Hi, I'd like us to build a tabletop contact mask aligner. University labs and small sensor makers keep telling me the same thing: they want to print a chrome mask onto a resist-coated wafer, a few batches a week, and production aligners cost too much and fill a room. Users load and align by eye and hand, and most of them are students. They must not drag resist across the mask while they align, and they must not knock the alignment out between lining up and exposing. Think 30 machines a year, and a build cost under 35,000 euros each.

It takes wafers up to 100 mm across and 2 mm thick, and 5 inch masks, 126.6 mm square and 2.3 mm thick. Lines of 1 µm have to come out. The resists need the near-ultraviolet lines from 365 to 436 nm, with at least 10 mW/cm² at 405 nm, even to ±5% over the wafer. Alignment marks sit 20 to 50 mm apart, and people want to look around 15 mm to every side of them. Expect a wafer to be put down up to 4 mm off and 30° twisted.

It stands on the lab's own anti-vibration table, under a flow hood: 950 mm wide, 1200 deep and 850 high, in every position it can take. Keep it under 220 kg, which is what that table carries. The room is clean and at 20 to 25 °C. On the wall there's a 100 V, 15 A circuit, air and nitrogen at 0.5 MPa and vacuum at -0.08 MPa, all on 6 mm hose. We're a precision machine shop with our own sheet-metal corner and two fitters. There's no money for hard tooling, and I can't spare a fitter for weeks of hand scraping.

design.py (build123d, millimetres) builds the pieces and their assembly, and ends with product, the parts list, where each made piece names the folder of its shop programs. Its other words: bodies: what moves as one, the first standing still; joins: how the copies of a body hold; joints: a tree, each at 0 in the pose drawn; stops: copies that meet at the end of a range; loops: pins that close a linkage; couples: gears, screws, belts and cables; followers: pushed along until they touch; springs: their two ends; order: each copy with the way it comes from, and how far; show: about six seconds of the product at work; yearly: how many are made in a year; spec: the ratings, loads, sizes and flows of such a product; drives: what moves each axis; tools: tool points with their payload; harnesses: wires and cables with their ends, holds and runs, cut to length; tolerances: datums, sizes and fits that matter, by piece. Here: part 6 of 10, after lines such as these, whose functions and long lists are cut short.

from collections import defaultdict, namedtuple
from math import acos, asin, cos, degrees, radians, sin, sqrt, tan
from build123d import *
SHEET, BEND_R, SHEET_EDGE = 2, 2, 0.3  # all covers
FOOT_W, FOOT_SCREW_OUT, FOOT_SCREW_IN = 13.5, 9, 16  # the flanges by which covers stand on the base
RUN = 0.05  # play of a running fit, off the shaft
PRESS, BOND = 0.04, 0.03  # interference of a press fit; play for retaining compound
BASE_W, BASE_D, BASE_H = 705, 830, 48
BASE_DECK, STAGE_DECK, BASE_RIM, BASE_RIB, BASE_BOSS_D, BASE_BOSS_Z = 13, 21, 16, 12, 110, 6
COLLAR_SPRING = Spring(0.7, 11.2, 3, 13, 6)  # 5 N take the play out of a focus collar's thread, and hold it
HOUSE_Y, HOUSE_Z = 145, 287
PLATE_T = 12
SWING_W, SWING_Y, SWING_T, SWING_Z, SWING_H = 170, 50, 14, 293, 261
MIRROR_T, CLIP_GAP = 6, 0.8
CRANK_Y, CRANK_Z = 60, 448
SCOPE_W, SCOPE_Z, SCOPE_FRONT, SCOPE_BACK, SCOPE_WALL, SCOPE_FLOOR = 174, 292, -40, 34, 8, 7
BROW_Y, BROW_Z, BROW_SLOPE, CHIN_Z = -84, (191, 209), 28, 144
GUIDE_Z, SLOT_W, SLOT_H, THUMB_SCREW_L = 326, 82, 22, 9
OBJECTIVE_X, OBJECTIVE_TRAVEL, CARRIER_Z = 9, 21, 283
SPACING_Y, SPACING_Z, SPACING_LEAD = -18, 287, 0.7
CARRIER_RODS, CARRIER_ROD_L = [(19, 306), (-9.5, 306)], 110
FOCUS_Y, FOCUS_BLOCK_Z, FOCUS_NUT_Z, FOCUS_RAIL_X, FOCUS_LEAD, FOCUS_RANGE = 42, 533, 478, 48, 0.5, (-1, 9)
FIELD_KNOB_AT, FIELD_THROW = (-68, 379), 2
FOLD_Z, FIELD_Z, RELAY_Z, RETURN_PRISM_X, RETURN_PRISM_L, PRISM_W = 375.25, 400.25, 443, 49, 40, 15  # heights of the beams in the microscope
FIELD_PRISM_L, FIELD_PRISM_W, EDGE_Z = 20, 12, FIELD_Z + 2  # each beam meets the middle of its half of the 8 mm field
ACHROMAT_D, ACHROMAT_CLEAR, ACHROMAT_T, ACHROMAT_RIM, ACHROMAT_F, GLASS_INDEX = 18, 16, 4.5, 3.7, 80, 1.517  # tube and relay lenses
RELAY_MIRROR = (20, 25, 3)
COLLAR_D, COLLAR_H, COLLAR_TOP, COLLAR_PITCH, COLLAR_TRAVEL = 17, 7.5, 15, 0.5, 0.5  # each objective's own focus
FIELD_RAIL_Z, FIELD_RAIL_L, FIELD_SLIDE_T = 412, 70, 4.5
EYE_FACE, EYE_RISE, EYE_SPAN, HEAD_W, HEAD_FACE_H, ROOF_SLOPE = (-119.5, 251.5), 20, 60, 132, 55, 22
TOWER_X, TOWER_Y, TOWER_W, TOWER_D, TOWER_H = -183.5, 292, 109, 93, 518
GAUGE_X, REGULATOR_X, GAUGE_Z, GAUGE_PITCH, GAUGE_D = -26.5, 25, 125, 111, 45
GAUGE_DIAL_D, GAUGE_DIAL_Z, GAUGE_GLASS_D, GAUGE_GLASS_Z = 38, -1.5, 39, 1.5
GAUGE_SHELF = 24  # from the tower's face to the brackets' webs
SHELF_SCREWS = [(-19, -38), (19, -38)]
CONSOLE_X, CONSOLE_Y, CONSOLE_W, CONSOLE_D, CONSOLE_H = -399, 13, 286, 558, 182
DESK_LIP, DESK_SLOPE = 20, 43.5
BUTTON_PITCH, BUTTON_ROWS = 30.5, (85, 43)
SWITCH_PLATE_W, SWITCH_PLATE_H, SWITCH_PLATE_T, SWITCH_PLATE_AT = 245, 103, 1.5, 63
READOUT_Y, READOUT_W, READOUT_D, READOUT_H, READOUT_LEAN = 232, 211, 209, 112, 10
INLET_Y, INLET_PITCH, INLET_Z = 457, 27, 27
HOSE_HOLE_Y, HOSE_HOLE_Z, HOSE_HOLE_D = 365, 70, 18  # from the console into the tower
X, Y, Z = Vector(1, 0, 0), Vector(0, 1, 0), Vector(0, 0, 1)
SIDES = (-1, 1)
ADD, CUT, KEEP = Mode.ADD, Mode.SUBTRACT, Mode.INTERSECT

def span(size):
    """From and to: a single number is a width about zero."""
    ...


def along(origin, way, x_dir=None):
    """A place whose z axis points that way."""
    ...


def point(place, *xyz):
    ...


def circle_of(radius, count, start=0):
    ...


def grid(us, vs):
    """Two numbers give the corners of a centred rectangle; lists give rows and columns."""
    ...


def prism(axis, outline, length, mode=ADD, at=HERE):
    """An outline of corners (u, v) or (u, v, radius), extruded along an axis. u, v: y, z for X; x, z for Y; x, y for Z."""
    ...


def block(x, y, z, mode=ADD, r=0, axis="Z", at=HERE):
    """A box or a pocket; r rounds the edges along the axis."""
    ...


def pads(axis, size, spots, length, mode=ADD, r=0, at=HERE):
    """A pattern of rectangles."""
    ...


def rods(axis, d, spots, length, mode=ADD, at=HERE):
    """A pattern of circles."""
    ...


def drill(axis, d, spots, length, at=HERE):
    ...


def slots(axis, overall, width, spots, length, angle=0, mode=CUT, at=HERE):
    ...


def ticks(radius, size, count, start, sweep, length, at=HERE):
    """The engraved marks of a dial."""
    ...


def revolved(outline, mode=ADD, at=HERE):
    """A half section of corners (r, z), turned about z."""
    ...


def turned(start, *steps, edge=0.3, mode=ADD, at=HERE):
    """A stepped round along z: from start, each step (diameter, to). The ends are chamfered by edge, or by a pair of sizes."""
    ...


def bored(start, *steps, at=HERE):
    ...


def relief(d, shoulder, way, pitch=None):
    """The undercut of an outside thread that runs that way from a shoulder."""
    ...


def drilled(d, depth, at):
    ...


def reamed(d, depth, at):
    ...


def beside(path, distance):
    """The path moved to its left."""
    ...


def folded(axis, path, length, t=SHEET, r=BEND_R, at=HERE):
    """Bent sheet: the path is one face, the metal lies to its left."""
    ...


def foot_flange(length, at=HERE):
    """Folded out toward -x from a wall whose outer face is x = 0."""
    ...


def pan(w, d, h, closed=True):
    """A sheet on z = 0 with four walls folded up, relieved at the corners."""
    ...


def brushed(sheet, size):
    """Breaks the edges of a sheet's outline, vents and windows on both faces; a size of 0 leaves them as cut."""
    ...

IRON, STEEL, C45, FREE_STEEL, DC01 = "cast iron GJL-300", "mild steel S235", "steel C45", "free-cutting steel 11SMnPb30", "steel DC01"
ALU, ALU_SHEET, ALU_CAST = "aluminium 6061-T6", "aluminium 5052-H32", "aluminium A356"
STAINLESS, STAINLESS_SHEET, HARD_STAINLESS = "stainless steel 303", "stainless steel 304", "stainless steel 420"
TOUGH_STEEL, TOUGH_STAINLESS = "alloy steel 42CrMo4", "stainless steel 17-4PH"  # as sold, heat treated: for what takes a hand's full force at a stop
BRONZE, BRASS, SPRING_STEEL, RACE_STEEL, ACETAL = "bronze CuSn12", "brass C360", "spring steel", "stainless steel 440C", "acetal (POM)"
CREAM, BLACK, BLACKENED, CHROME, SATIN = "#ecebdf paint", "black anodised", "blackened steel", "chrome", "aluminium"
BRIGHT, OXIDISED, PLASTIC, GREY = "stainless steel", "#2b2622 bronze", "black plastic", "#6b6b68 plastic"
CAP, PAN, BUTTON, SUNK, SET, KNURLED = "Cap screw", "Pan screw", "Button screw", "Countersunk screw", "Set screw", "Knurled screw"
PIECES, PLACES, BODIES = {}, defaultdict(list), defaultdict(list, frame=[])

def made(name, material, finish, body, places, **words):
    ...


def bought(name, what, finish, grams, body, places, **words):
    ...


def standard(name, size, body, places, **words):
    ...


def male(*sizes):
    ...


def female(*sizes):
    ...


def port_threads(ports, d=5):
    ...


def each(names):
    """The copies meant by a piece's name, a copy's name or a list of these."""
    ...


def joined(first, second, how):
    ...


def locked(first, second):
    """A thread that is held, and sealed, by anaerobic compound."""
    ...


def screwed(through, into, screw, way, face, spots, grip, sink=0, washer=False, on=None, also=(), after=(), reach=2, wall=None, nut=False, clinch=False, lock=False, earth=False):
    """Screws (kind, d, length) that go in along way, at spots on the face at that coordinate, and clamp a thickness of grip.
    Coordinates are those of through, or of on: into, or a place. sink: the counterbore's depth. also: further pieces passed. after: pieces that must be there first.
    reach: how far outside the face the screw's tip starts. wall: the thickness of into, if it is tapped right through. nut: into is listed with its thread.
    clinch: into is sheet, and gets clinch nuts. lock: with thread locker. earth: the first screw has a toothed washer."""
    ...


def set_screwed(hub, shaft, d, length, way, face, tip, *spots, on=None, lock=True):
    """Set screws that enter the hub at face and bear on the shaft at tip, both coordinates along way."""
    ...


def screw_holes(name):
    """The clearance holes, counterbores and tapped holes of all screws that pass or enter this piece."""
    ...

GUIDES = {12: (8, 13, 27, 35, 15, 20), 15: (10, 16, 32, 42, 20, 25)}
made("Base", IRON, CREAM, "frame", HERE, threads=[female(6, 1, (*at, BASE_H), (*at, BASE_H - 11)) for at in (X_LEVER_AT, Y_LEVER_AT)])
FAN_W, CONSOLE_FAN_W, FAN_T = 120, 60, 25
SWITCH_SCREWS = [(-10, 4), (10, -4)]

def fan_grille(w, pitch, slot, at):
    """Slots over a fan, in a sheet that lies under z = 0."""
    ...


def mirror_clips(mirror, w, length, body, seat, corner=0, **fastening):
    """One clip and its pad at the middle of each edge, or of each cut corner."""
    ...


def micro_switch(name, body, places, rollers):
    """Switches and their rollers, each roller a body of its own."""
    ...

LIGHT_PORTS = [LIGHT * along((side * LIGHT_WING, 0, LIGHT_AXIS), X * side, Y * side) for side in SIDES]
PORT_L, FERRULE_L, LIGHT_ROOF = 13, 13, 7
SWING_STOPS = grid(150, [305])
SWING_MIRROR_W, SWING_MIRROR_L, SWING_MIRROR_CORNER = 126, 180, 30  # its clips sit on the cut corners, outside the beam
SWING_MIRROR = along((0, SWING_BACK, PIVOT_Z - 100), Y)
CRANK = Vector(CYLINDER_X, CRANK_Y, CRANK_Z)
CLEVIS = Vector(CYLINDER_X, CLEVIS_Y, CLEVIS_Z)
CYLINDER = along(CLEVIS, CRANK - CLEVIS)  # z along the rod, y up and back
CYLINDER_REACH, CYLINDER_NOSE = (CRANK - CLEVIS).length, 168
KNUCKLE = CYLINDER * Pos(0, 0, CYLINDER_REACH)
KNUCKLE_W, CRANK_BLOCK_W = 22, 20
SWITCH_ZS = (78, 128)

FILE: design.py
PIECES["Front plate"]["threads"] = [female(8, 1.25, (x, -PLATE_T, z - HOUSE_Z), (x, 0, z - HOUSE_Z)) for x, z in SWING_STOPS]
bought("Swing mirror", f"octagonal ultraviolet front-surface mirror {SWING_MIRROR_W} x {SWING_MIRROR_L} x {MIRROR_T}", CHROME, 275, "swing", SWING_MIRROR, material="glass")
SWING_CLIPS = mirror_clips(SWING_MIRROR, SWING_MIRROR_W, SWING_MIRROR_L, "swing", "Swing plate", SWING_MIRROR_CORNER, lock=True)

CRANK_LINE = along((-SWING_W / 2, CRANK_Y, CRANK_Z), -X)
SWING_CYLINDER = "air cylinder, bore 25, stroke 50, 0.5 MPa"
CYLINDER_PORTS = [along((0, side * 13.5, z), Y * side, X * aside - Z) for side, z, aside in ((-1, 29, 1), (1, CYLINDER_NOSE - 11, 0.3))]
made("Crank block", ALU, SATIN, "swing", CRANK_LINE, threads=[female(10, 1.5, CRANK_BLOCK_W, 0)])
screwed("Crank block", "Swing plate", (CAP, 4, 35), -Z, CRANK_BLOCK_W, [(-3, -12), (-6, 8.7)], CRANK_BLOCK_W)
made("Crank pin", STAINLESS, CHROME, "swing", CRANK_LINE * Pos(0, 0, CRANK_BLOCK_W), threads=[male(10, 1.5, 0, -16)])
locked("Crank pin", "Crank block")
standard("Crank clip", "DIN6799 8", "swing", along(CRANK - X * (KNUCKLE_W / 2 + 0.125), -X))
made("Knuckle", BRASS, CHROME, "swing rod", KNUCKLE, threads=[female(10, 1.25, -32, -17)])
made("Clevis", ALU, CREAM, "frame", Pos(CLEVIS))
screwed("Clevis", "House floor", (CAP, 6, 20), Z, -20, grid((32, 46), [4]), 10.5, sink=6.5, wall=PLATE_T)
made("Clevis pin", BRONZE, "nickel", "frame", along(CLEVIS, -X))
CLEVIS_CLIP, = standard("E-clip 6", "DIN6799 6", "frame", along(CLEVIS + X * 16.825, -X, -Z))
bought("Swing cylinder", SWING_CYLINDER, BRIGHT, 260, "swing barrel", CYLINDER,
       threads=[male(22, 1.5, CYLINDER_NOSE, CYLINDER_NOSE + 14), *port_threads(CYLINDER_PORTS)])
bought("Swing rod", SWING_CYLINDER, CHROME, 100, "swing rod", CYLINDER, threads=[male(10, 1.25, CYLINDER_REACH - 40, CYLINDER_REACH - 19)])
SWING_FITTINGS = bought("Cylinder throttle", "elbow throttle M5, 4 mm hose", "nickel", 9, "swing barrel", [CYLINDER * port for port in CYLINDER_PORTS], threads=[male(5, 0.8, 0, -4)])
standard("Swing rod nut", "ISO4035 M10x1.25", "swing rod", KNUCKLE * Pos(0, 0, -37))
bought("Nose nut", "cylinder nose nut M22 x 1.5", "nickel", 25, "swing barrel", CYLINDER * Pos(0, 0, CYLINDER_NOSE + SHEET), threads=[female(22, 1.5, 0, 8)])
made("Switch bracket", DC01, "nickel", "swing barrel", CYLINDER * Pos(0, 0, CYLINDER_NOSE))
made("Dog bar", ALU, SATIN, "swing rod", KNUCKLE)
screwed("Dog bar", "Knuckle", (CAP, 3, 20), X, -27, grid(12, [-12.5]), 16, lock=True)
SWING_ROLLERS = ("down roller", "up roller")
micro_switch("Swing switch", "swing barrel", [CYLINDER * along((-20, 17, z), -X, Z) for z in SWITCH_ZS], SWING_ROLLERS)
screwed("Swing switch", "Switch bracket", (CAP, 3, 14), -Z, 10, SWITCH_SCREWS, 10, clinch=True)


# ---------------------------------------------------------------- microscope

SCOPE = Pos(0, 0, SCOPE_Z)
FOCUS_PIN_Z, FOCUS_PIN_D = 420, 12
FOCUS_RAIL_L = 220
COVER_PATH = [(BROW_Y, BROW_Z[1]), (BROW_Y, BROW_Z[0]), (SCOPE_FRONT, CHIN_Z), (SCOPE_FRONT, SCOPE_FLOOR)]
HEAD_SEAT = Pos(0, BROW_Y + SHEET, BROW_Z[1]) * Rot(BROW_SLOPE, 0, 0) * Pos(0, 29, 0)
EYE_PLANE = Pos(0, *EYE_FACE) * Rot(90 - EYE_RISE, 0, 0)  # z toward the eyes
HEAD_ROOF = Pos(point(EYE_PLANE, 0, HEAD_FACE_H / 2, 0)) * Rot(ROOF_SLOPE, 0, 0)
EYE_PLATE_T, EYEPIECE_L = 6, 50
CARRIER_W, NECK_W, SOCKET_FRONT, SOCKET_D = 2 * OBJECTIVE_X - 0.4, 14, -58, 17.5
SOCKET_SCREW = along((0, 0, -20 - SOCKET_FRONT), X)  # on a guide socket's axis
PORT_SCREW = Pos(0, -56, 293) * Rot(-62, 0, 0)
FIELD_KNOB = along((FIELD_KNOB_AT[0], SCOPE_FRONT, FIELD_KNOB_AT[1]), -Y)
SCOPE_INSIDE = SCOPE_BACK - 7
SCOPE_PAD_W, SCOPE_PAD_Z, SCOPE_PAD_H, CAST_STOCK, HEAD_BORE = 134, (66, 192), 1.5, 2.5, 28
FOCUS_WINDOW_W, FOCUS_WINDOW_Z = FOCUS_PIN_D + 4, [FOCUS_PIN_Z - SCOPE_Z - side * FOCUS_PIN_D / 2 - end for side, end in zip(SIDES, FOCUS_RANGE)]  # its ends stop on the pin
FIELD_RAIL = along((0, SCOPE_INSIDE, FIELD_RAIL_Z), -Y)
FIELD_SLIDE = FIELD_RAIL * Pos(0, 0, GUIDES[12][1])
FIELD_PRISM = Pos(0, 0, EDGE_Z - FIELD_PRISM_L / 2)
# The objectives send parallel light. A tube lens in each arm images its mark on the knife edge, which joins both halves upright.
# The pupils lie near the tube lenses' front foci, so no field lens is needed. Two mirrors then tilt the whole field onto the head's axis,
# and the relay lens, focused on the edge, hands it on parallel: 80 / 18 x 180 / 80 gives 10x. The head's erecting prisms keep the left mark on the left.
BACK_FOCUS = ACHROMAT_F - ACHROMAT_T / GLASS_INDEX
TUBE_LENS_X = round(2 * RETURN_PRISM_X + RETURN_PRISM_L / GLASS_INDEX - BACK_FOCUS, 1)
TUBE_LENSES = [along((side * TUBE_LENS_X, 0, FOLD_Z), X * -side) for side in SIDES]
RELAY, RELAY_W, LENS_WALL = Pos(0, 0, RELAY_Z), 24, 3
RELAY_RUN = -HEAD_SEAT.position.Y - (SCOPE_Z + HEAD_SEAT.position.Z - RELAY_Z) * tan(radians(BROW_SLOPE))
RELAY_SEATS = [face * Pos(0, 0, -RELAY_MIRROR[2]) for face in (Rot(135, 0, 0), Pos(0, -RELAY_RUN, 0) * Rot(BROW_SLOPE / 2 - 45, 0, 0))]
RELAY_LENS = Pos(0, -RELAY_RUN, 0) * Rot(BROW_SLOPE, 0, 0) * Pos(0, 0, BACK_FOCUS - RELAY_RUN - RELAY_Z + EDGE_Z)
FIELD_CRANK_L, FIELD_PIN_SEAT, FIELD_PIN_L = 22.5, 3.98, 30
FIELD_CRANK = FIELD_KNOB * Pos(0, 0, -8.5 - FIELD_CRANK_L)


def scope_outlines():
    """The body and its cored room, seen from the side."""
    brow, nose, chin, foot = beside(COVER_PATH, SHEET)
    top = brow[1] + 55 * tan(radians(BROW_SLOPE))
    outside = [foot, chin, (*nose, BEND_R + 1), brow, (brow[0] + 55, top, 6), (11, top, 6), (SCOPE_BACK, top - 23, 6), (SCOPE_BACK, SCOPE_FLOOR)]
    _, ridge, crest, (back, shoulder), _ = beside([corner[:2] for corner in outside[3:]], -7)
    lip, eave = brow[0] + 10, brow[1] - 14
    rounded = [(lip, ridge[1] - (ridge[0] - lip) * tan(radians(BROW_SLOPE))), ridge, crest, (back + SCOPE_PAD_H, shoulder - SCOPE_PAD_H)]
    room = [(-100, -10), (-100, eave), (lip, eave, 2), *((*corner, 4) for corner in rounded), (back + SCOPE_PAD_H, -10)]
    return outside, room


def scope_room():
    """The core leaves a pad on the back wall."""
    with BuildPart(mode=Mode.PRIVATE) as core:
        prism("X", scope_outlines()[1], SCOPE_W - 2 * SCOPE_WALL)
        fillet([edge for face in core.faces().filter_by(Axis.X) for edge in face.edges()], 3)
        block(SCOPE_PAD_W, (SCOPE_INSIDE - CAST_STOCK, SCOPE_BACK), SCOPE_PAD_Z, CUT, r=6, axis="Y")
        fillet(core.faces().sort_by(Axis.Y)[-1].inner_wires().edges(), 3)
    add(core.part, mode=CUT)


def make_scope_body():
    with BuildPart() as part:
        prism("X", scope_outlines()[0], SCOPE_W)
        scope_room()
        block(SCOPE_PAD_W + 4, (0, SCOPE_INSIDE), (SCOPE_PAD_Z[0] - 2, SCOPE_PAD_Z[1] + 2), CUT)
        bored(-7, (HEAD_BORE, 0), at=HEAD_SEAT)
        drill("X", 3.4, grid((11, 19), [173]), (-SCOPE_W / 2, SCOPE_WALL - SCOPE_W / 2))
        block(FOCUS_WINDOW_W, (SCOPE_INSIDE, SCOPE_BACK), FOCUS_WINDOW_Z, CUT, r=2.5, axis="Y")
        screw_holes("Scope body")
    return part.part


def make_rod_bracket():
    """Stands on the microscope's floor and holds one end of both carrier rods."""
    with BuildPart() as part:
        block(10, (-16, 25), (0, 15))
        drill("X", 6, [(y, z - SCOPE_Z - SCOPE_FLOOR) for y, z in CARRIER_RODS], 10)
        screw_holes("Rod bracket")
    return part.part


def make_scope_cover():
    with BuildPart() as part:
        folded("X", COVER_PATH, SCOPE_W)
        slots("Y", SLOT_W, SLOT_H, [(0, GUIDE_Z - SCOPE_Z)], (SCOPE_FRONT, SCOPE_FRONT + SHEET))
        drill("Y", 10.2, [(FIELD_KNOB_AT[0], FIELD_KNOB_AT[1] - SCOPE_Z)], (SCOPE_FRONT, SCOPE_FRONT + SHEET))
        screw_holes("Scope cover")
    return part.part


def make_scope_floor():
    """The carriers' necks travel between the ends of its two windows."""
    with BuildPart() as part:
        block(SCOPE_W, (SCOPE_FRONT, SCOPE_BACK), (0, SCOPE_FLOOR))
        pads("Z", (NECK_W + OBJECTIVE_TRAVEL, 60), [(side * (OBJECTIVE_X + OBJECTIVE_TRAVEL / 2), 12) for side in SIDES], (0, SCOPE_FLOOR), CUT, r=3.5)
        for y in span(27):
            drilled(2, 3, along((-SCOPE_W / 2, y, SCOPE_FLOOR / 2), -X))
        screw_holes("Scope floor")
    return part.part


def make_objective_carrier():
    with BuildPart() as part:
        under, over, front = SCOPE_Z - CARRIER_Z - 1, SCOPE_Z + SCOPE_FLOOR - CARRIER_Z + 1, SPACING_Y - 6
        seat = [(9, 100), (9, 86, 2.5), (-9, 86, 2.5), (-9, 100)]  # for the fold prism
        prism("X", [(front, 0), (-11.5, 0), (-11.5, under, 2.5), (11, under), (11, over, 2.5), (25, over), (25, 31), (14, 36, 2.5), (14, 100), *seat, (-14, 100), (-14, under, 2.5), (front, under)], CARRIER_W)
        pads("Y", (4, over - under), grid(NECK_W + 4, [(under + over) / 2]), 60, CUT)
        bored(0, (12, COLLAR_TOP + 1.5), (11.5, COLLAR_TOP + COLLAR_SPRING.fitted_length), (10, 86))
        drill("X", 4, [(SPACING_Y, SPACING_Z - CARRIER_Z)], CARRIER_W)
        drill("X", 6, [(y, z - CARRIER_Z) for y, z in CARRIER_RODS], CARRIER_W)
        drill("Y", 12, [(0, GUIDE_Z - CARRIER_Z)], (-14, -6))
        block(CARRIER_W, 18, (GUIDE_Z - CARRIER_Z - 6.25, GUIDE_Z - CARRIER_Z + 10), CUT, r=2.5, axis="X")  # for the beam splitter
    return part.part


def make_focus_collar():
    """Carries an objective, and screws up and down in its carrier."""
    with BuildPart() as part:
        turned(0, (COLLAR_D, COLLAR_H), (12, COLLAR_TOP))
        relief(12, COLLAR_H, 1, COLLAR_PITCH)
        bored(0, (13, 4.5), (12.5, 5.5), (9, COLLAR_TOP))
    return part.part


def make_objective():
    with BuildPart() as part:
        revolved([(0, -16), (5, -16), (7.5, -14), (7.5, 0), (6.5, 0), (6.5, 4), (0, 4)])
    return part.part


def make_achromat():
    """Its flat face, z = 0, looks at the knife edge."""
    with BuildPart() as part:
        rim, vertex = (ACHROMAT_D - BOND) / 2, (0, ACHROMAT_T)
        with BuildSketch(Plane.XZ):
            with BuildLine():
                Polyline(vertex, (0, 0), (rim, 0), (rim, ACHROMAT_RIM), (ACHROMAT_CLEAR / 2, ACHROMAT_RIM))
                TangentArc(vertex, (ACHROMAT_CLEAR / 2, ACHROMAT_RIM), tangent=(1, 0))
            make_face()
        revolve(axis=Axis.Z)
    return part.part


def make_right_angle_prism(leg):
    with BuildPart() as part:
        prism("Y", [(-leg / 2, 0), (leg / 2, 0), (-leg / 2, leg)], leg)
    return part.part


def make_roof_prism(base, width):
    """A right-angle prism that lies on its long face."""
    with BuildPart() as part:
        prism("Y", [(-base / 2, 0), (base / 2, 0), (0, base / 2)], width)
    return part.part


def make_field_slide():
    """Carries both tube lenses and all three prisms, so that it shifts the dividing line without changing the focus. z = 0 on its carriage; the crank's pin runs in its slot."""
    with BuildPart() as part:
        axis, lens, foot = FIELD_SLIDE.position.Y, FOLD_Z - FIELD_RAIL_Z, FIELD_PRISM.position.Z - FIELD_RAIL_Z
        ear, arch, shoulder, inner, outer, tip = ACHROMAT_D / 2 + LENS_WALL, -27, -4, 41.5, RETURN_PRISM_X - 1, 74
        half = [(inner, arch, 3.5), (inner, lens - ear), (tip, lens - ear, 3), (tip, shoulder, 3), (14, shoulder, 3.5), (14, 15, 3)]
        prism("Z", [*half, *((-u, *rest) for u, *rest in half[::-1])], (0, FIELD_SLIDE_T))
        block(FIELD_PRISM_L + 4, (arch, foot), (0, axis + FIELD_PRISM_W / 2))
        pad = [(inner, lens), (outer, lens), (outer, lens + ear, 4.5), (62, lens + ear), (62, shoulder), (inner, shoulder)]
        for side, seat in zip(SIDES, TUBE_LENSES):
            prism("Z", [(side * u, *rest) for u, *rest in pad], (0, axis - PRISM_W / 2))
            block((side * inner, side * outer), (lens - ear, lens + ear), (0, axis + ear))
            bored(-1, (ACHROMAT_D, ACHROMAT_RIM), (ACHROMAT_CLEAR, TUBE_LENS_X - inner), at=FIELD_SLIDE.inverse() * seat)
        slots("Z", 2 * FIELD_THROW + 6, 4 + RUN, [(FIELD_KNOB_AT[0], FIELD_KNOB_AT[1] - FIELD_RAIL_Z)], (0, FIELD_SLIDE_T), angle=90)
        screw_holes("Field slide")
    return part.part


def make_relay_bracket():
    """A cheek with a land for each mirror and an eye for the relay lens. Its origin is where the joined beam meets the first mirror."""
    with BuildPart() as part:
        half, length, low, high = RELAY_W / 2, RELAY_MIRROR[1], -9, 27
        prism("X", [(SCOPE_INSIDE, low), (11, low, 7), (-12, -15), (-41, -2), (-41, high), (SCOPE_INSIDE, high)], (half, half + 5))
        block((half, half + 17), (SCOPE_INSIDE - 5, SCOPE_INSIDE), (low, high))
        lower, upper = (tuple(point(RELAY_SEATS[0], 0, v, 0))[1:] for v in span(length))
        prism("X", [lower, upper, (upper[0], high), (SCOPE_INSIDE, high), (SCOPE_INSIDE, low), (lower[0] + 2, low)], RELAY_W)
        block(RELAY_W, length, (-5, 0), at=RELAY_SEATS[1])
        block(RELAY_W, ACHROMAT_D + 2 * LENS_WALL, (-1.5, ACHROMAT_T), at=RELAY_LENS)
        bored(-1.5, (ACHROMAT_CLEAR, 0), (ACHROMAT_D, ACHROMAT_T), at=RELAY_LENS)
        screw_holes("Relay bracket")
    return part.part


def make_guide_socket():
    with BuildPart() as part:
        turned(-5, (12, 0), (SOCKET_D, -14 - SOCKET_FRONT), edge=0.6)
        relief(12, 0, -1, 0.75)
        bored(-5, (8, 20), (10, -14 - SOCKET_FRONT))
        bored(0, (3, SOCKET_D / 2), at=SOCKET_SCREW)
    return part.part


def make_spacing_screw():
    """z runs outward from the body's side."""
    with BuildPart() as part:
        turned(2 - SCOPE_W / 2, (4, -44), (4 - RUN, -10.7), (3.2, -10.05), (4 - RUN, 0), (6, 9), (9, 21))
    return part.part


def make_spacing_block():
    with BuildPart() as part:
        block(10, 26, (-5, SCOPE_Z - SPACING_Z))
        drill("X", 4, [(0, 0)], 10)
        screw_holes("Spacing block")
    return part.part


def make_spacing_steady():
    """Steadies a spacing screw beside its carrier."""
    with BuildPart() as part:
        block(20, (-5, 10), (-5, SCOPE_Z - SPACING_Z))
        drill("X", 4.3, [(0, 0)], 20)
        screw_holes("Spacing steady")
    return part.part


def make_focus_block():
    with BuildPart() as part:
        block(46, (-7, SWING_Y - FOCUS_Y), 14)
        bored(-7, (8, 7))
        screw_holes("Focus block")
    return part.part


def make_focus_screw():
    """Hangs by its collar on the block's top face, z = 0."""
    with BuildPart() as part:
        turned(-74, (6, -20), (8 - RUN, -14.8), (6, -14.05), (8 - RUN, 0), (12, 2), (8 - RUN, 38))
        relief(6, -20, -1, FOCUS_LEAD)
    return part.part


def make_focus_nut():
    with BuildPart() as part:
        block(34, (SCOPE_BACK - FOCUS_Y, 6), 16)
        bored(-8, (6, 8))
        screw_holes("Focus nut")
    return part.part


def make_focus_knob():
    with BuildPart() as part:
        turned(0, (18, 10), (42, 23), edge=1)
        drill("Z", 4, circle_of(22.6, 24), (10, 23))
        reamed(8, 16.5, along((0, 0, 0), -Z))
        screw_holes("Focus knob")
    return part.part


def make_field_knob():
    with BuildPart() as part:
        turned(-17, (5 - RUN, 8), (14, 24), (9, 25), edge=0.5)
    return part.part


def make_field_crank():
    with BuildPart() as part:
        turned(0, (12, FIELD_CRANK_L))  # shifts the line between the two fields
        reamed(5, 9, Pos(0, 0, FIELD_CRANK_L))
        reamed(FIELD_PIN_SEAT, 8, along((0, FIELD_THROW, 0), -Z))
        screw_holes("Field crank")
    return part.part


def make_focus_stop_pin():
    with BuildPart() as part:
        turned(-13, (8, 0), (FOCUS_PIN_D, 22), edge=(1, 0.5))
        relief(8, 0, -1)
        block(1.6, FOCUS_PIN_D, (20, 22), CUT)
    return part.part


def make_viewing_head():
    with BuildPart() as part:
        low, high = (point(EYE_PLANE, 0, v, 0) for v in span(HEAD_FACE_H))
        ridge = point(HEAD_ROOF, 0, 36, 0)
        prism("X", [(low.Y, low.Z), (low.Y + 3, low.Z - 5), (-84, 216), (-32, 244), (-44, 287.5), (ridge.Y, ridge.Z), (high.Y, high.Z)], HEAD_W)
        half = HEAD_W / 2
        prism("Z", [(-half, -140), (half, -140), (half, -105), (46, -80), (46, -30), (-46, -30), (-46, -80), (-half, -105)], (200, 300), KEEP)
        turned(0, (56, 9), at=HEAD_SEAT)
        drill("Y", 3, [(0, 3.5)], (-29, -25), at=HEAD_SEAT)
        turned(-18, (6, -3), at=PORT_SCREW)
        bored(-THUMB_SCREW_L - 1, (3, 0), at=PORT_SCREW)
        screw_holes("Viewing head")
    return part.part


def make_eyepiece_slide():
    with BuildPart() as part:
        block(HEAD_W, HEAD_FACE_H, (0, EYE_PLATE_T), r=2)
        chamfer(part.edges().group_by(Axis.Z)[-1], 1)
        block(0.8, HEAD_FACE_H, (EYE_PLATE_T - 1, EYE_PLATE_T), CUT)
        drill("Z", 4, grid(HEAD_W - 14, 28), (EYE_PLATE_T - 1, EYE_PLATE_T))
        for x in span(EYE_SPAN):
            turned(EYE_PLATE_T - 1, (38, EYE_PLATE_T + 9), (33, EYE_PLATE_T + 17), edge=1, at=Pos(x, 0, 0))
            ticks(19, (0.8, 0.6), 11, 150, 150, (EYE_PLATE_T + 1, EYE_PLATE_T + 5), at=Pos(x, 0, 0))  # dioptres
            bored(2, (23.2, EYE_PLATE_T + 17), at=Pos(x, 0, 0))  # 23.2 mm eyepiece tube
    return part.part


def make_eyepiece():
    with BuildPart() as part:
        turned(0, (23.2, 17), (29, EYEPIECE_L - 9), (35, EYEPIECE_L), edge=1)
        bored(EYEPIECE_L - 5, (19, EYEPIECE_L))
    return part.part


made("Scope body", ALU_CAST, CREAM, "scope", SCOPE, inside="black paint")
made("Scope cover", DC01, CREAM, "scope", SCOPE)
made("Scope floor", ALU, CREAM, "scope", SCOPE)
WALLS_APART = SCOPE_W - SCOPE_WALL
screwed("Scope cover", "Scope body", (PAN, 3, 8), Y, SCOPE_FRONT, grid(WALLS_APART, (13, 129)), SHEET)
screwed("Scope cover", "Scope body", (PAN, 3, 8), Y, BROW_Y, grid((-WALLS_APART / 2, 0, WALLS_APART / 2), [202]), SHEET)
screwed("Scope floor", "Scope body", (CAP, 3, 10), Z, 0, grid(WALLS_APART, (2, 28)), 3.7, sink=3.3)

FOCUS_GUIDE = f"profile rail size 15 x {FOCUS_RAIL_L} with two carriages"
FOCUS = Pos(0, FOCUS_Y, FOCUS_BLOCK_Z + 7)
bought("Focus rail", FOCUS_GUIDE, "steel", 230, "swing", [along((x, SWING_Y, SWING_Z + SWING_H - FOCUS_RAIL_L / 2), -Y, Z) for x in span(2 * FOCUS_RAIL_X)])
bought("Focus carriage", FOCUS_GUIDE, "steel", 59, "scope", [along((x, SWING_Y, z), -Y, Z) for x, z in grid(2 * FOCUS_RAIL_X, (375, 455))])
screwed("Focus rail", "Swing plate", (CAP, 3, 10), -Z, 10, grid((-104, -24, 56, 96), [0]), 5.5, sink=4.5)
screwed("Scope body", "Focus carriage", (CAP, 3, 10), -Z, SWING_Y - SCOPE_INSIDE, grid(*GUIDES[15][4:]), 7, on="into")
made("Focus stop pin", TOUGH_STAINLESS, BRIGHT, "swing", along((0, SWING_Y, FOCUS_PIN_Z), -Y), threads=[male(8, 1.25, 0, -13)])
locked("Focus stop pin", "Swing plate")
PIECES["Swing plate"]["threads"] = [female(8, 1.25, *((0, y, FOCUS_PIN_Z - SWING_Z) for y in (0, SWING_T)))]
made("Focus block", BRASS, CHROME, "swing", Pos(0, FOCUS_Y, FOCUS_BLOCK_Z))
screwed("Focus block", "Swing plate", (CAP, 5, 25), Y, -7, grid(30, [0]), 15, wall=SWING_T)
made("Focus screw", STAINLESS, BRIGHT, "focus screw", FOCUS, threads=[male(6, FOCUS_LEAD, -22, -74)])
FOCUS_CLIP, = standard("E-clip 6", "DIN6799 6", "focus screw", FOCUS * Pos(0, 0, -14.775) * Rot(0, 0, 90))
made("Focus nut", BRONZE, "bronze", "scope", Pos(0, FOCUS_Y, FOCUS_NUT_Z), threads=[female(6, FOCUS_LEAD, 8, -8)])
screwed("Scope body", "Focus nut", (CAP, 4, 14), Y, SCOPE_BACK - FOCUS_Y - 7, grid(22, [0]), 7, on="into")
made("Focus knob", ALU, BLACK, "focus screw", FOCUS * Pos(0, 0, 22))
set_screwed("Focus knob", "Focus screw", 4, 5, -Y, 9, 4 - RUN / 2, (0, 5))

OBJECTIVES, SPACING_SCREWS, COLLARS = ("left objective", "right objective"), ("left spacing screw", "right spacing screw"), ("left focus collar", "right focus collar")
CARRIERS = [Pos(side * OBJECTIVE_X, 0, CARRIER_Z) for side in SIDES]
SPACINGS = [along((side * SCOPE_W / 2, SPACING_Y, SPACING_Z), X * side) for side in SIDES]
SOCKET_MOUTHS = [along((side * OBJECTIVE_X, SOCKET_FRONT, GUIDE_Z), -Y) for side in SIDES]
made("Objective carrier", BRASS, "black paint", OBJECTIVES, CARRIERS,
     threads=[female(4, SPACING_LEAD, *((x, SPACING_Y, SPACING_Z - CARRIER_Z) for x in span(CARRIER_W))), female(12, 0.75, *((0, y, GUIDE_Z - CARRIER_Z) for y in (-14, -9))),
              female(12, COLLAR_PITCH, COLLAR_H + COLLAR_TRAVEL, COLLAR_TOP + 1.5)])
made("Rod bracket", ALU, BLACK, "scope", [SCOPE * Pos(x, 0, SCOPE_FLOOR) for x in span(CARRIER_ROD_L - 10)])
screwed("Rod bracket", "Scope floor", (CAP, 3, 20), -Z, 15, grid([0], (-1, 11)), 15, wall=SCOPE_FLOOR)
bought("Carrier rod", f"ground shaft 6 f7 x {CARRIER_ROD_L}", "steel", 24, "scope", [along((-CARRIER_ROD_L / 2, y, z), X) for y, z in CARRIER_RODS])
for rod, (y, z) in zip(each("Carrier rod"), CARRIER_RODS):
    set_screwed("Rod bracket-2", rod, 3, 3, -Z, 15, z - SCOPE_Z - SCOPE_FLOOR + (6 - BOND) / 2, (0, y))
made("Focus collar", STAINLESS, BRIGHT, COLLARS, CARRIERS, threads=[male(12, COLLAR_PITCH, COLLAR_H, COLLAR_TOP), female(13, 0.5, 0, 4.5)])
made("Collar spring", SPRING_STEEL, "steel", OBJECTIVES, [at * Pos(0, 0, COLLAR_TOP) for at in CARRIERS])
bought("Objective", "slim long-working-distance objective 10x, infinity type, f 18, M13 x 0.5", CHROME, 18, COLLARS, CARRIERS, threads=[male(13, 0.5, 0, 4)])
bought("Beam splitter", "beam splitter cube 12.5 mm", "clear", 5, OBJECTIVES, [at * Pos(0, 0, GUIDE_Z - CARRIER_Z - 6.25) for at in CARRIERS], material="glass")
bought("Fold prism", "right-angle prism 12.5 mm", "clear", 3, OBJECTIVES, [at * Pos(0, 0, 86) * Rot(0, 0, 90 + 90 * side) for at, side in zip(CARRIERS, SIDES)], material="glass")
joined("Beam splitter", "Objective carrier", "glue")
joined("Fold prism", "Objective carrier", "glue")
made("Guide socket", ALU, CREAM, OBJECTIVES, [along((side * OBJECTIVE_X, -14, GUIDE_Z), -Y, X * side) for side in SIDES],
     threads=[male(12, 0.75, 0, -5), female(3, 0.5, *(point(SOCKET_SCREW, 0, 0, r) for r in (SOCKET_D / 2, 5)))])
bought("Lamp ferrule", "light guide ferrule 10 mm, lamp end", CHROME, 15, "frame", [port * Pos(0, 0, PORT_L) for port in LIGHT_PORTS])
bought("Scope ferrule", "light guide ferrule 10 mm, microscope end", CHROME, 15, OBJECTIVES, SOCKET_MOUTHS)
set_screwed("Light flange", "Lamp ferrule", 3, 3, -Y, 11, 5 - RUN / 2, (0, 8), lock=False)
bought("Thumb screw", f"knurled thumb screw M3 x {THUMB_SCREW_L}", "nickel", 4, (*OBJECTIVES, "scope"),
       [*(at * SOCKET_SCREW * Pos(0, 0, 5 - RUN / 2 + THUMB_SCREW_L) for at in PLACES["Guide socket"]), SCOPE * PORT_SCREW], threads=[male(3, 0.5, 0, -THUMB_SCREW_L)])
made("Spacing screw", STAINLESS, BRIGHT, SPACING_SCREWS, SPACINGS, threads=[male(4, SPACING_LEAD, -45, 2 - SCOPE_W / 2)])
SPACING_CLIPS = standard("E-clip 3.2", "DIN6799 3.2", SPACING_SCREWS, [at * Pos(0, 0, -10.675) for at in SPACINGS])
made("Spacing block", BRASS, CHROME, "scope", [Pos(side * (SCOPE_W / 2 - 5), SPACING_Y, SPACING_Z) for side in SIDES])
screwed("Spacing block", "Scope floor", (CAP, 3, 10), Z, -5, grid([0], 17), 6.7, sink=3.3)
made("Spacing steady", BRASS, CHROME, "scope", [Pos(x, SPACING_Y, SPACING_Z) for x in span(100)])
screwed("Spacing steady", "Scope floor", (CAP, 3, 14), Z, -5, grid(13, [6]), SCOPE_Z - SPACING_Z + 5, wall=SCOPE_FLOOR)

bought("Field bush", "panel bush M10 x 1 for a 5 mm shaft", PLASTIC, 5, "scope", FIELD_KNOB, threads=[male(10, 1, 0, -8)])
FIELD_NUT, = bought("Panel nut M10", "panel nut M10 x 1", "nickel", 2, "scope", FIELD_KNOB * Pos(0, 0, -SHEET - 3), threads=[female(10, 1, 0, 3)])
made("Field knob", STAINLESS, BRIGHT, "field knob", FIELD_KNOB)
bought("Field wave washer", "wave spring washer 5.3 x 10 x 0.15, free height 1, 15 N at 0.5", BRIGHT, 0.1, "scope", FIELD_KNOB * Pos(0, 0, -8.5), material="stainless spring steel 301", flexible=True)
made("Field crank", BRASS, "brass", "field knob", FIELD_CRANK)
standard("Field crank pin", f"ISO2338 4x{FIELD_PIN_L}", "field knob", FIELD_CRANK * Pos(0, FIELD_THROW, 7.5 - FIELD_PIN_L))
joined("Field crank pin", "Field crank", "press")
set_screwed("Field crank", "Field knob", 3, 3, -X, 6, 2.5 - RUN / 2, (0, FIELD_CRANK_L - 5))

# Each carrier sends its beam outward through a tube lens; a return prism brings it back higher up, and the field prism turns both upward.
FIELD_GUIDE = f"profile rail size 12 x {FIELD_RAIL_L} with one carriage"
bought("Field rail", FIELD_GUIDE, "steel", 45, "scope", FIELD_RAIL)
bought("Field carriage", FIELD_GUIDE, "steel", 34, "field slide", FIELD_RAIL)
screwed("Field rail", "Scope body", (CAP, 3, 10), -Z, 8, grid(50, [0]), 3.5, sink=4.5, wall=7)
made("Field slide", ALU, BLACK, "field slide", FIELD_SLIDE)
screwed("Field slide", "Field carriage", (CAP, 3, 8), -Z, FIELD_SLIDE_T, grid(*GUIDES[12][4:]), FIELD_SLIDE_T)
ACHROMAT = f"achromatic lens {ACHROMAT_D} mm, f {ACHROMAT_F}"
TUBE_LENS_COPIES = bought("Achromat", ACHROMAT, "clear", 3, "field slide", TUBE_LENSES, material="glass")
bought("Return prism", f"right-angle prism, long face {RETURN_PRISM_L} x {PRISM_W}", "clear", 15, "field slide", [along((side * RETURN_PRISM_X, 0, (FOLD_Z + FIELD_Z) / 2), X * side, Z) for side in SIDES], material="glass")
bought("Field prism", f"knife-edge mirror prism {FIELD_PRISM_L} x {FIELD_PRISM_W}", CHROME, 3, "field slide", FIELD_PRISM, material="glass")
joined([TUBE_LENS_COPIES, "Return prism", "Field prism"], "Field slide", "glue")
made("Relay bracket", ALU, BLACK, "scope", RELAY)
screwed("Relay bracket", "Scope body", (CAP, 3, 10), Y, SCOPE_INSIDE - 5, grid([RELAY_W / 2 + 11], (-3, 21)), 5, wall=7)
bought("Relay mirror", "front-surface mirror {} x {} x {}".format(*RELAY_MIRROR), CHROME, 4, "scope", [RELAY * seat for seat in RELAY_SEATS], material="glass")
RELAY_LENS_COPY, = bought("Achromat", ACHROMAT, "clear", 3, "scope", RELAY * RELAY_LENS, material="glass")
joined(["Relay mirror", RELAY_LENS_COPY], "Relay bracket", "glue")

HEAD, EYEPIECE = "binocular viewing head with photo port, erect, f 180", "wide-field eyepiece 10x, 23.2 mm"  # the head takes parallel light
EYES = [SCOPE * EYE_PLANE * Pos(x, 0, EYE_PLATE_T) for x in span(EYE_SPAN)]
bought("Viewing head", HEAD, CREAM, 700, "scope", SCOPE, threads=[female(3, 0.5, *(point(PORT_SCREW, 0, 0, -depth) for depth in (3, THUMB_SCREW_L + 1)))])
bought("Eyepiece slide", HEAD, "black paint", 200, "scope", SCOPE * EYE_PLANE)
bought("Port cap", HEAD, PLASTIC, 4, "scope", SCOPE * HEAD_ROOF * Pos(0, 19, 0))
bought("Eyepiece", EYEPIECE, "black paint", 60, "scope", EYES)
bought("Eye lens", EYEPIECE, "#3a1838 plastic", 3, "scope", [eye * Pos(0, 0, EYEPIECE_L - 5) for eye in EYES])
joined("Eyepiece", "Eyepiece slide", "press")  # a push fit that a hand draws out; the slides and dioptre rings are drawn fixed
screwed("Scope body", "Viewing head", (CAP, 4, 12), Z, -7, grid(42, [0]), 7, on=SCOPE * HEAD_SEAT)


# ---------------------------------------------------------------- regulator tower

TOWER = Pos(TOWER_X, TOWER_Y, BASE_H)  # the middle of its lower front edge
TOWER_ROWS = [GAUGE_Z + k * GAUGE_PITCH for k in range(4)]  # gas, contact, mask travel, swing
ROWS = [TOWER * along((0, 0, z), -Y) for z in TOWER_ROWS]
TOWER_IN_W, TOWER_IN_D, TOWER_PAN_H = TOWER_W - 2 * SHEET, TOWER_D - 2 * SHEET, 20
STAY_Z, TOWER_FOOT_L = 278, 96
REGULATOR_THREAD = 36  # its nut passes over the knob
REGULATOR_PORTS = along((-20, 0, -GAUGE_SHELF - 33), -X, -Y), along((0, 20, -GAUGE_SHELF - 14), Y, -X)  # in and out
GAUGE_PORT = along((0, 0, -GAUGE_SHELF - 14), -Z, -Y - X * 0.5)


def make_tower_case(edge=SHEET_EDGE):
    with BuildPart() as part:
        half = TOWER_W / 2
        folded("Z", [(-half, TOWER_D), (-half, 0), (half, 0), (half, TOWER_D)], (0.5, TOWER_H))
        foot_flange(TOWER_FOOT_L, at=Rot(0, 0, 90))
        drill("Y", GAUGE_D - 4, grid([GAUGE_X], TOWER_ROWS), (0, SHEET))
        drill("Y", 34, grid([REGULATOR_X], TOWER_ROWS), (0, SHEET))
        drill("X", HOSE_HOLE_D, [(HOSE_HOLE_Y - TOWER_Y, HOSE_HOLE_Z)], (-half, SHEET - half))
        screw_holes("Tower case")
        brushed(part, edge)
    return part.part


def make_tower_lid():
    with BuildPart() as part:
        pan(TOWER_IN_W, TOWER_IN_D, TOWER_PAN_H, closed=False)
        screw_holes("Tower lid")
    return part.part


def make_tower_foot():
    with BuildPart() as part:
        pan(TOWER_IN_W, TOWER_IN_D, TOWER_PAN_H, closed=False)
        screw_holes("Tower foot")
    return part.part


def make_tower_back(edge=SHEET_EDGE):
    with BuildPart() as part:
        block(TOWER_IN_W - 0.6, (0, SHEET), (0.5, TOWER_H))
        screw_holes("Tower back")
        brushed(part, edge)
    return part.part


def make_tower_stay():
    """Ties the front to both sides at half height."""
    with BuildPart() as part:
        half = TOWER_IN_W / 2
        folded("Z", [(-half, 60), (-half, 0), (half, 0), (half, 60)], 32)
        screw_holes("Tower stay")
    return part.part


def make_regulator_bracket():
    """z = 0 on the tower's face, y up from the gauge's centre."""
    with BuildPart() as part:
        folded("X", [(26, -GAUGE_SHELF), (-26, -GAUGE_SHELF), (-26, -SHEET), (-46, -SHEET)], 96)
        drill("Z", 10.2, [(GAUGE_X, 0)], (-GAUGE_SHELF - SHEET, -GAUGE_SHELF))
        drill("Z", REGULATOR_THREAD + 0.3, [(REGULATOR_X, 0)], (-GAUGE_SHELF - SHEET, -GAUGE_SHELF))
        screw_holes("Regulator bracket")
    return part.part

def make_gauge_case():
    with BuildPart() as part:
        turned(-GAUGE_SHELF - 14, (10, -GAUGE_SHELF), (GAUGE_D - 5, 0.3), (GAUGE_D, 3), edge=1)
        bored(GAUGE_DIAL_Z, (GAUGE_DIAL_D, GAUGE_GLASS_Z), (GAUGE_GLASS_D, 3))
        bored(-5, (5, 0), at=GAUGE_PORT)
    return part.part


def make_gauge_dial():
    with BuildPart() as part:
        turned(0, (GAUGE_DIAL_D, 1), edge=0)
        ticks(16.5, (3, 0.6), 21, -45, 270, (0.3, 1))
        ticks(15.5, (5, 1), 6, -45, 270, (0.3, 1))
        drill("Z", 2.5, grid(8, [-11]), (0.5, 1))
    return part.part


def make_gauge_needle():
    with BuildPart() as part:
        prism("Z", [(-8, -1.4), (16, -0.4), (16, 0.4), (-8, 1.4)], (0, 1))
        rods("Z", 4.5, [(0, 0)], (0, 1.4))
    return part.part


def make_regulator():
    with BuildPart() as part:
        block(40, 40, (-GAUGE_SHELF - SHEET - 40, -GAUGE_SHELF - SHEET), r=5)
        turned(-GAUGE_SHELF - SHEET, (REGULATOR_THREAD, -12), (26, -4), (10 - RUN, 8))
        for port in REGULATOR_PORTS:
            bored(-5, (5, 0), at=port)
    return part.part


def make_regulator_knob():
    with BuildPart() as part:
        revolved([(0, -4), (16, -4), (16, 8), (14.5, 18), (13, 19), (8, 19), (8, 18.3), (0, 18.3)])
        drill("Z", 2.4, circle_of(15.9, 24), (4, 19))
        bored(-4, (10, 8 + RUN))
    return part.part


made("Tower case", DC01, CREAM, "frame", TOWER)
made("Tower foot", DC01, CREAM, "frame", TOWER * Pos(0, TOWER_D / 2, 0))
made("Tower lid", DC01, CREAM, "frame", TOWER * along((0, TOWER_D / 2, TOWER_H), -Z))
made("Tower back", DC01, CREAM, "frame", TOWER * Pos(0, TOWER_D - SHEET, 0))
made("Tower stay", DC01, CREAM, "frame", TOWER * Pos(0, SHEET, STAY_Z))
screwed("Tower foot", "Base", (CAP, 5, 12), -Z, SHEET, grid(70, 50), SHEET, wall=BASE_DECK)
screwed("Tower case", "Base", (PAN, 3, 8), -Z, SHEET, grid(70, [-FOOT_SCREW_OUT]), SHEET)
for end, z, apart in (("Tower foot", 12, 66), ("Tower lid", TOWER_H - 11, 62)):
    screwed("Tower case", end, (PAN, 4, 8), Y, 0, grid(apart, [z]), SHEET, clinch=True)
    screwed("Tower back", end, (PAN, 4, 8), -Y, SHEET, grid(apart, [z]), SHEET, clinch=True)
screwed("Tower case", "Tower stay", (PAN, 4, 6), Y, 0, grid(87, (STAY_Z - 10, STAY_Z + 10)), SHEET, clinch=True)
for side in SIDES:
    screwed("Tower case", "Tower lid", (PAN, 4, 8), X * -side, side * TOWER_W / 2, grid((13, TOWER_D - 13), [TOWER_H - 11]), SHEET, clinch=True)
    screwed("Tower case", "Tower stay", (PAN, 4, 6), X * -side, side * TOWER_W / 2, grid([12], (STAY_Z - 10, STAY_Z + 10)), SHEET, clinch=True)
made("Regulator bracket", DC01, "zinc steel", "frame", ROWS)
screwed("Tower case", "Regulator bracket", (BUTTON, 5, 8), -Z, 0, SHELF_SCREWS, SHEET, on="into", clinch=True)
GAUGES, REGULATORS = ([row * Pos(x, 0, 0) for row in ROWS] for x in (GAUGE_X, REGULATOR_X))
REGULATOR_KNOBS = [f"{use} pressure" for use in ("gas", "contact", "table", "swing")]
# Gas and contact take the low-pressure models: a division of their gauges is 10 N on the lift piston, and 150 N is the most that can press the mask.
GAUGE_PARTS = ("case", "dial", "needle", "glass")
for gauge, regulator, scale_end, most, rows in (("Low-pressure gauge", "Low-pressure regulator", 0.2, 0.2, slice(2)), ("Gauge", "Regulator", 1, 0.5, slice(2, 4))):
    what = f"pressure gauge 40 mm, 0 to {scale_end} MPa, back entry"
    bought(f"{gauge} case", what, CHROME, 70, "frame", GAUGES[rows], threads=[male(10, 1, -GAUGE_SHELF, -GAUGE_SHELF - 14), *port_threads([GAUGE_PORT])])
    bought(f"{gauge} dial", what, "white paint", 3, "frame", [at * Pos(0, 0, GAUGE_DIAL_Z) for at in GAUGES[rows]])
    bought(f"{gauge} needle", what, "black paint", 0.2, "frame", [at * Pos(0, 0, GAUGE_DIAL_Z + 1) * Rot(0, 0, 225) for at in GAUGES[rows]])
    bought(f"{gauge} glass", what, "clear", 1.5, "frame", [at * Pos(0, 0, GAUGE_GLASS_Z) for at in GAUGES[rows]])
    what = f"precision air regulator 0.005 to {most} MPa, panel mounted"
    bought(regulator, what, SATIN, 170, "frame", REGULATORS[rows], threads=[male(REGULATOR_THREAD, 1.5, -GAUGE_SHELF - SHEET, -12), *port_threads(REGULATOR_PORTS)])
    bought(f"{regulator} knob", what, PLASTIC, 12, REGULATOR_KNOBS[rows], REGULATORS[rows])
GAUGE_NUTS = bought("Panel nut M10", "panel nut M10 x 1", "nickel", 2, "frame", [at * Pos(0, 0, -GAUGE_SHELF - SHEET - 3) for at in GAUGES], threads=[female(10, 1, 0, 3)])
bought("Regulator nut", f"panel nut M{REGULATOR_THREAD} x 1.5", PLASTIC, 4, "frame", [at * Pos(0, 0, -GAUGE_SHELF) for at in REGULATORS], threads=[female(REGULATOR_THREAD, 1.5, 0, 6)])
GAS_IN, *AIR_INS, LAST_IN = (at * REGULATOR_PORTS[0] for at in REGULATORS)
TOWER_ELBOWS = bought("Hose elbow", "push-in elbow M5 for 4 mm hose", "dark grey plastic", 4, "frame", [*(at * REGULATOR_PORTS[1] for at in REGULATORS), GAS_IN, LAST_IN], threads=[male(5, 0.8, 0, -4)])
bought("Tower tee", "push-in branch tee M5 for 4 mm hose", "dark grey plastic", 5, "frame", [*(at * GAUGE_PORT for at in GAUGES), *AIR_INS], threads=[male(5, 0.8, 0, -4)])
REGULATOR_INLETS = [TOWER_ELBOWS[4], "Tower tee-5", "Tower tee-6", TOWER_ELBOWS[5]]


# ---------------------------------------------------------------- console

CONSOLE = Pos(CONSOLE_X, CONSOLE_Y, BASE_H)  # the middle of its lower front edge
DESK = Pos(0, 0, DESK_LIP) * Rot(DESK_SLOPE, 0, 0)  # y up the slope
CHASSIS_W, CHASSIS_H, FLANGE_W = CONSOLE_W - 2 * SHEET, 16, 16
COVER_SCREWS_APART = CONSOLE_W - 16
LEFT_FEET = [(17, 203), (255, 514)]
RIGHT_FEET = [LEFT_FEET[0], (255, 335)]
BRIDGE_Y, BRIDGE_T = 205, 8
KEYS = [(BUTTON_PITCH * (k - 3), v) for v in BUTTON_ROWS for k in range(7)]
KEY_PLACES = [CONSOLE * DESK * Pos(u, v, SWITCH_PLATE_T) * Rot(0, 0, 90 * (k % 7 == 0)) for k, (u, v) in enumerate(KEYS)]
POWER_KEY, SELECTOR_KEY, GUARDED_KEY, STOP_KEY = 0, 1, 3, 7
INLETS = [(INLET_Y + k * INLET_PITCH, INLET_Z) for k in range(3)]  # vacuum, nitrogen, air
UNIONS = [(390, 52), (410, 52), *grid(range(430, 531, 20), [28])]  # swing up and down, table back and forward, contact, mask, sphere, wafer
# The console's sockets, no two of which take the same plug: insert and place
SOCKETS = {
    "Console power socket": ("M12 power panel socket, K-coded, 4 poles and earth, 630 V 12 A", (480, 62)),
    "Console socket": ("M12 panel socket, A-coded, 8 poles, 2 A", (510, 62)),
    "Table socket": ("M12 panel socket, A-coded, 4 poles, 4 A", (540, 62)),
    "Swing socket": ("M12 panel socket, B-coded, 4 poles, 4 A", (445, 66)),
}
SOCKET_SPOTS, CONSOLE_JACK_AT = [at for _, at in SOCKETS.values()], (528, 96)
READOUT = CONSOLE * Pos(0, READOUT_Y, CONSOLE_H)
READOUT_FACE = Pos(0, 0, 4) * Rot(90 - READOUT_LEAN, 0, 0)
READOUT_INPUT = along((60, READOUT_D, 40), Y)
READOUT_MAINS = along((-60, READOUT_D, 40), Y)
BUTTON_DEPTH, BUTTON_PINS, BUTTON_PIN_HOLE = 28, grid(6, 6), 1.2
KEY_BOARD_SIZE, KEY_BOARD_AT = (212, 62), sum(BUTTON_ROWS) / 2
KEY_SPOTS = [(u, KEY_BOARD_AT - v) for u, v in KEYS]  # on the key board, seen from behind
MOUNTING_Y, RAIL_Y, RAIL_L = (108, 545), 190, 226
CONTROL_BOARD_SIZE, CONTROL_BOARD_AT, CONTROL_BOARD_SCREWS, RIBBON_X = (136, 68), (44, 304), grid(125, 57), 75
LAMP_SUPPLY_SIZE = (160, 70, 100)
# What sits in the back wall: rating, width, height and depth, grams, its screws' pitch, and its place
BACK_UNITS = {
    "Mains inlet": ("mains inlet C20, 100 V 16 A", (32, 24, 25), 25, 42, (-100, 60)),  # IEC 60320, screw flange
    "Breaker": ("earth-leakage breaker and mains switch, two poles, 100 V 15 A", (36, 56, 45), 180, 48, (-95, 128)),
    "Readout outlet": ("appliance outlet C13, 100 V 10 A", (32, 24, 25), 20, 40, (10, 152)),  # IEC 60320, screw flange
}
FUSE_AT, CONSOLE_FAN_AT = (-40, 152), (55, 68)
EARTH_STUDS = [(-30, 60), (80, 152), (-10, 85), (5, 118), (-121, 88), (121, 92), (105, 152)]  # inlet, outlet, lamp supply, lamp house, both sides and the cover
SIDE_STUD_AT, COVER_STUD_AT, PANEL_STUD_L = (9.5, 525), (65, 425), 8  # clinch studs for the panels' earth tabs
DUMP_VALVE_SIZE, DUMP_VALVE_AT, CHECK_BLOCK_T = (36, 16, 22), (-50, 533), 9
DUMP_PORTS = along((-DUMP_VALVE_SIZE[0] / 2, 0, 10), -X), along((5, -DUMP_VALVE_SIZE[1] / 2, 10), -Y)  # in and out

# Each valve has its ports in a row: outlets A and B, supply P, vent R. The gas valve is turned round, and its A feeds the wafer valve's R.
VALVES = {use: 14 * (k - 3) for k, use in enumerate(("swing", "table", "contact", "mask", "sphere", "wafer", "gas"))}  # along the manifold
MANIFOLD_L, MANIFOLD_W, MANIFOLD_H = 112, 36, 30
PORT_A, PORT_B, PORT_P, PORT_R = VALVE_PORTS = (-7.5, -2.5, 2.5, 7.5)
VALVE_SCREWS = [(-3, -12), (3, 12)]
UPPER_WAY, VACUUM_WAY, LOWER_WAY = 18, 13, 7
# Ways from a valve's port to a side of the manifold: valve, port, height, side.
OUTLET_WAYS = [*((use, port, z, -1) for use in ("swing", "table") for port, z in ((PORT_A, UPPER_WAY), (PORT_B, LOWER_WAY))), *((use, PORT_A, UPPER_WAY, -1) for use in ("contact", "mask", "sphere", "wafer"))]
SUPPLY_WAYS = [("gas", -PORT_P, LOWER_WAY, 1), *((use, PORT_P, LOWER_WAY, 1) for use in ("contact", "table", "swing")), ("mask", PORT_P, VACUUM_WAY, 1)]
VENT_WAYS = [("gas", -PORT_R, UPPER_WAY, -1), *((use, PORT_R, UPPER_WAY + 3 * (use == "mask"), 1) for use in ("swing", "table", "contact", "mask", "sphere"))]
MANIFOLD_PORTS = [along((VALVES[use], side * MANIFOLD_W / 2, z), Y * side) for use, _, z, side in OUTLET_WAYS + SUPPLY_WAYS]
VACUUM_GALLERY, GAS_GALLERY = along((MANIFOLD_L / 2, PORT_P, VACUUM_WAY), X), along((MANIFOLD_L / 2, PORT_R, UPPER_WAY + 1), X)


def make_console_chassis(edge=SHEET_EDGE):
    with BuildPart() as part:
        half, corner = CHASSIS_W / 2, SHEET + BEND_R + 0.5
        folded("Y", [(-half, CHASSIS_H), (-half, 0), (half, 0), (half, CHASSIS_H)], (SHEET + corner, CONSOLE_D - corner))
        folded("X", [(SHEET, CHASSIS_H), (SHEET, 0), (CONSOLE_D, 0), (CONSOLE_D, CONSOLE_H - SHEET - 0.3)], CHASSIS_W - 2 * corner)
        block(CHASSIS_W - 0.6, (CONSOLE_D - SHEET, CONSOLE_D), (corner, CONSOLE_H - SHEET - 0.3))
        block(CHASSIS_W - 0.6, (SHEET, 2 * SHEET), (corner, CHASSIS_H))
        for _, (w, h, _), _, _, at in BACK_UNITS.values():
            pads("Y", (w + 0.5, h + 0.5), [at], (CONSOLE_D - SHEET, CONSOLE_D), CUT, r=2)
        drill("Y", 12.2, [FUSE_AT], (CONSOLE_D - SHEET, CONSOLE_D))
        drill("Y", 4.5, EARTH_STUDS, (CONSOLE_D - SHEET, CONSOLE_D))
        fan_grille(CONSOLE_FAN_W, 6, 4, CONSOLE.inverse() * on_back(*CONSOLE_FAN_AT))
        screw_holes("Console chassis")
        brushed(part, edge)
    return part.part
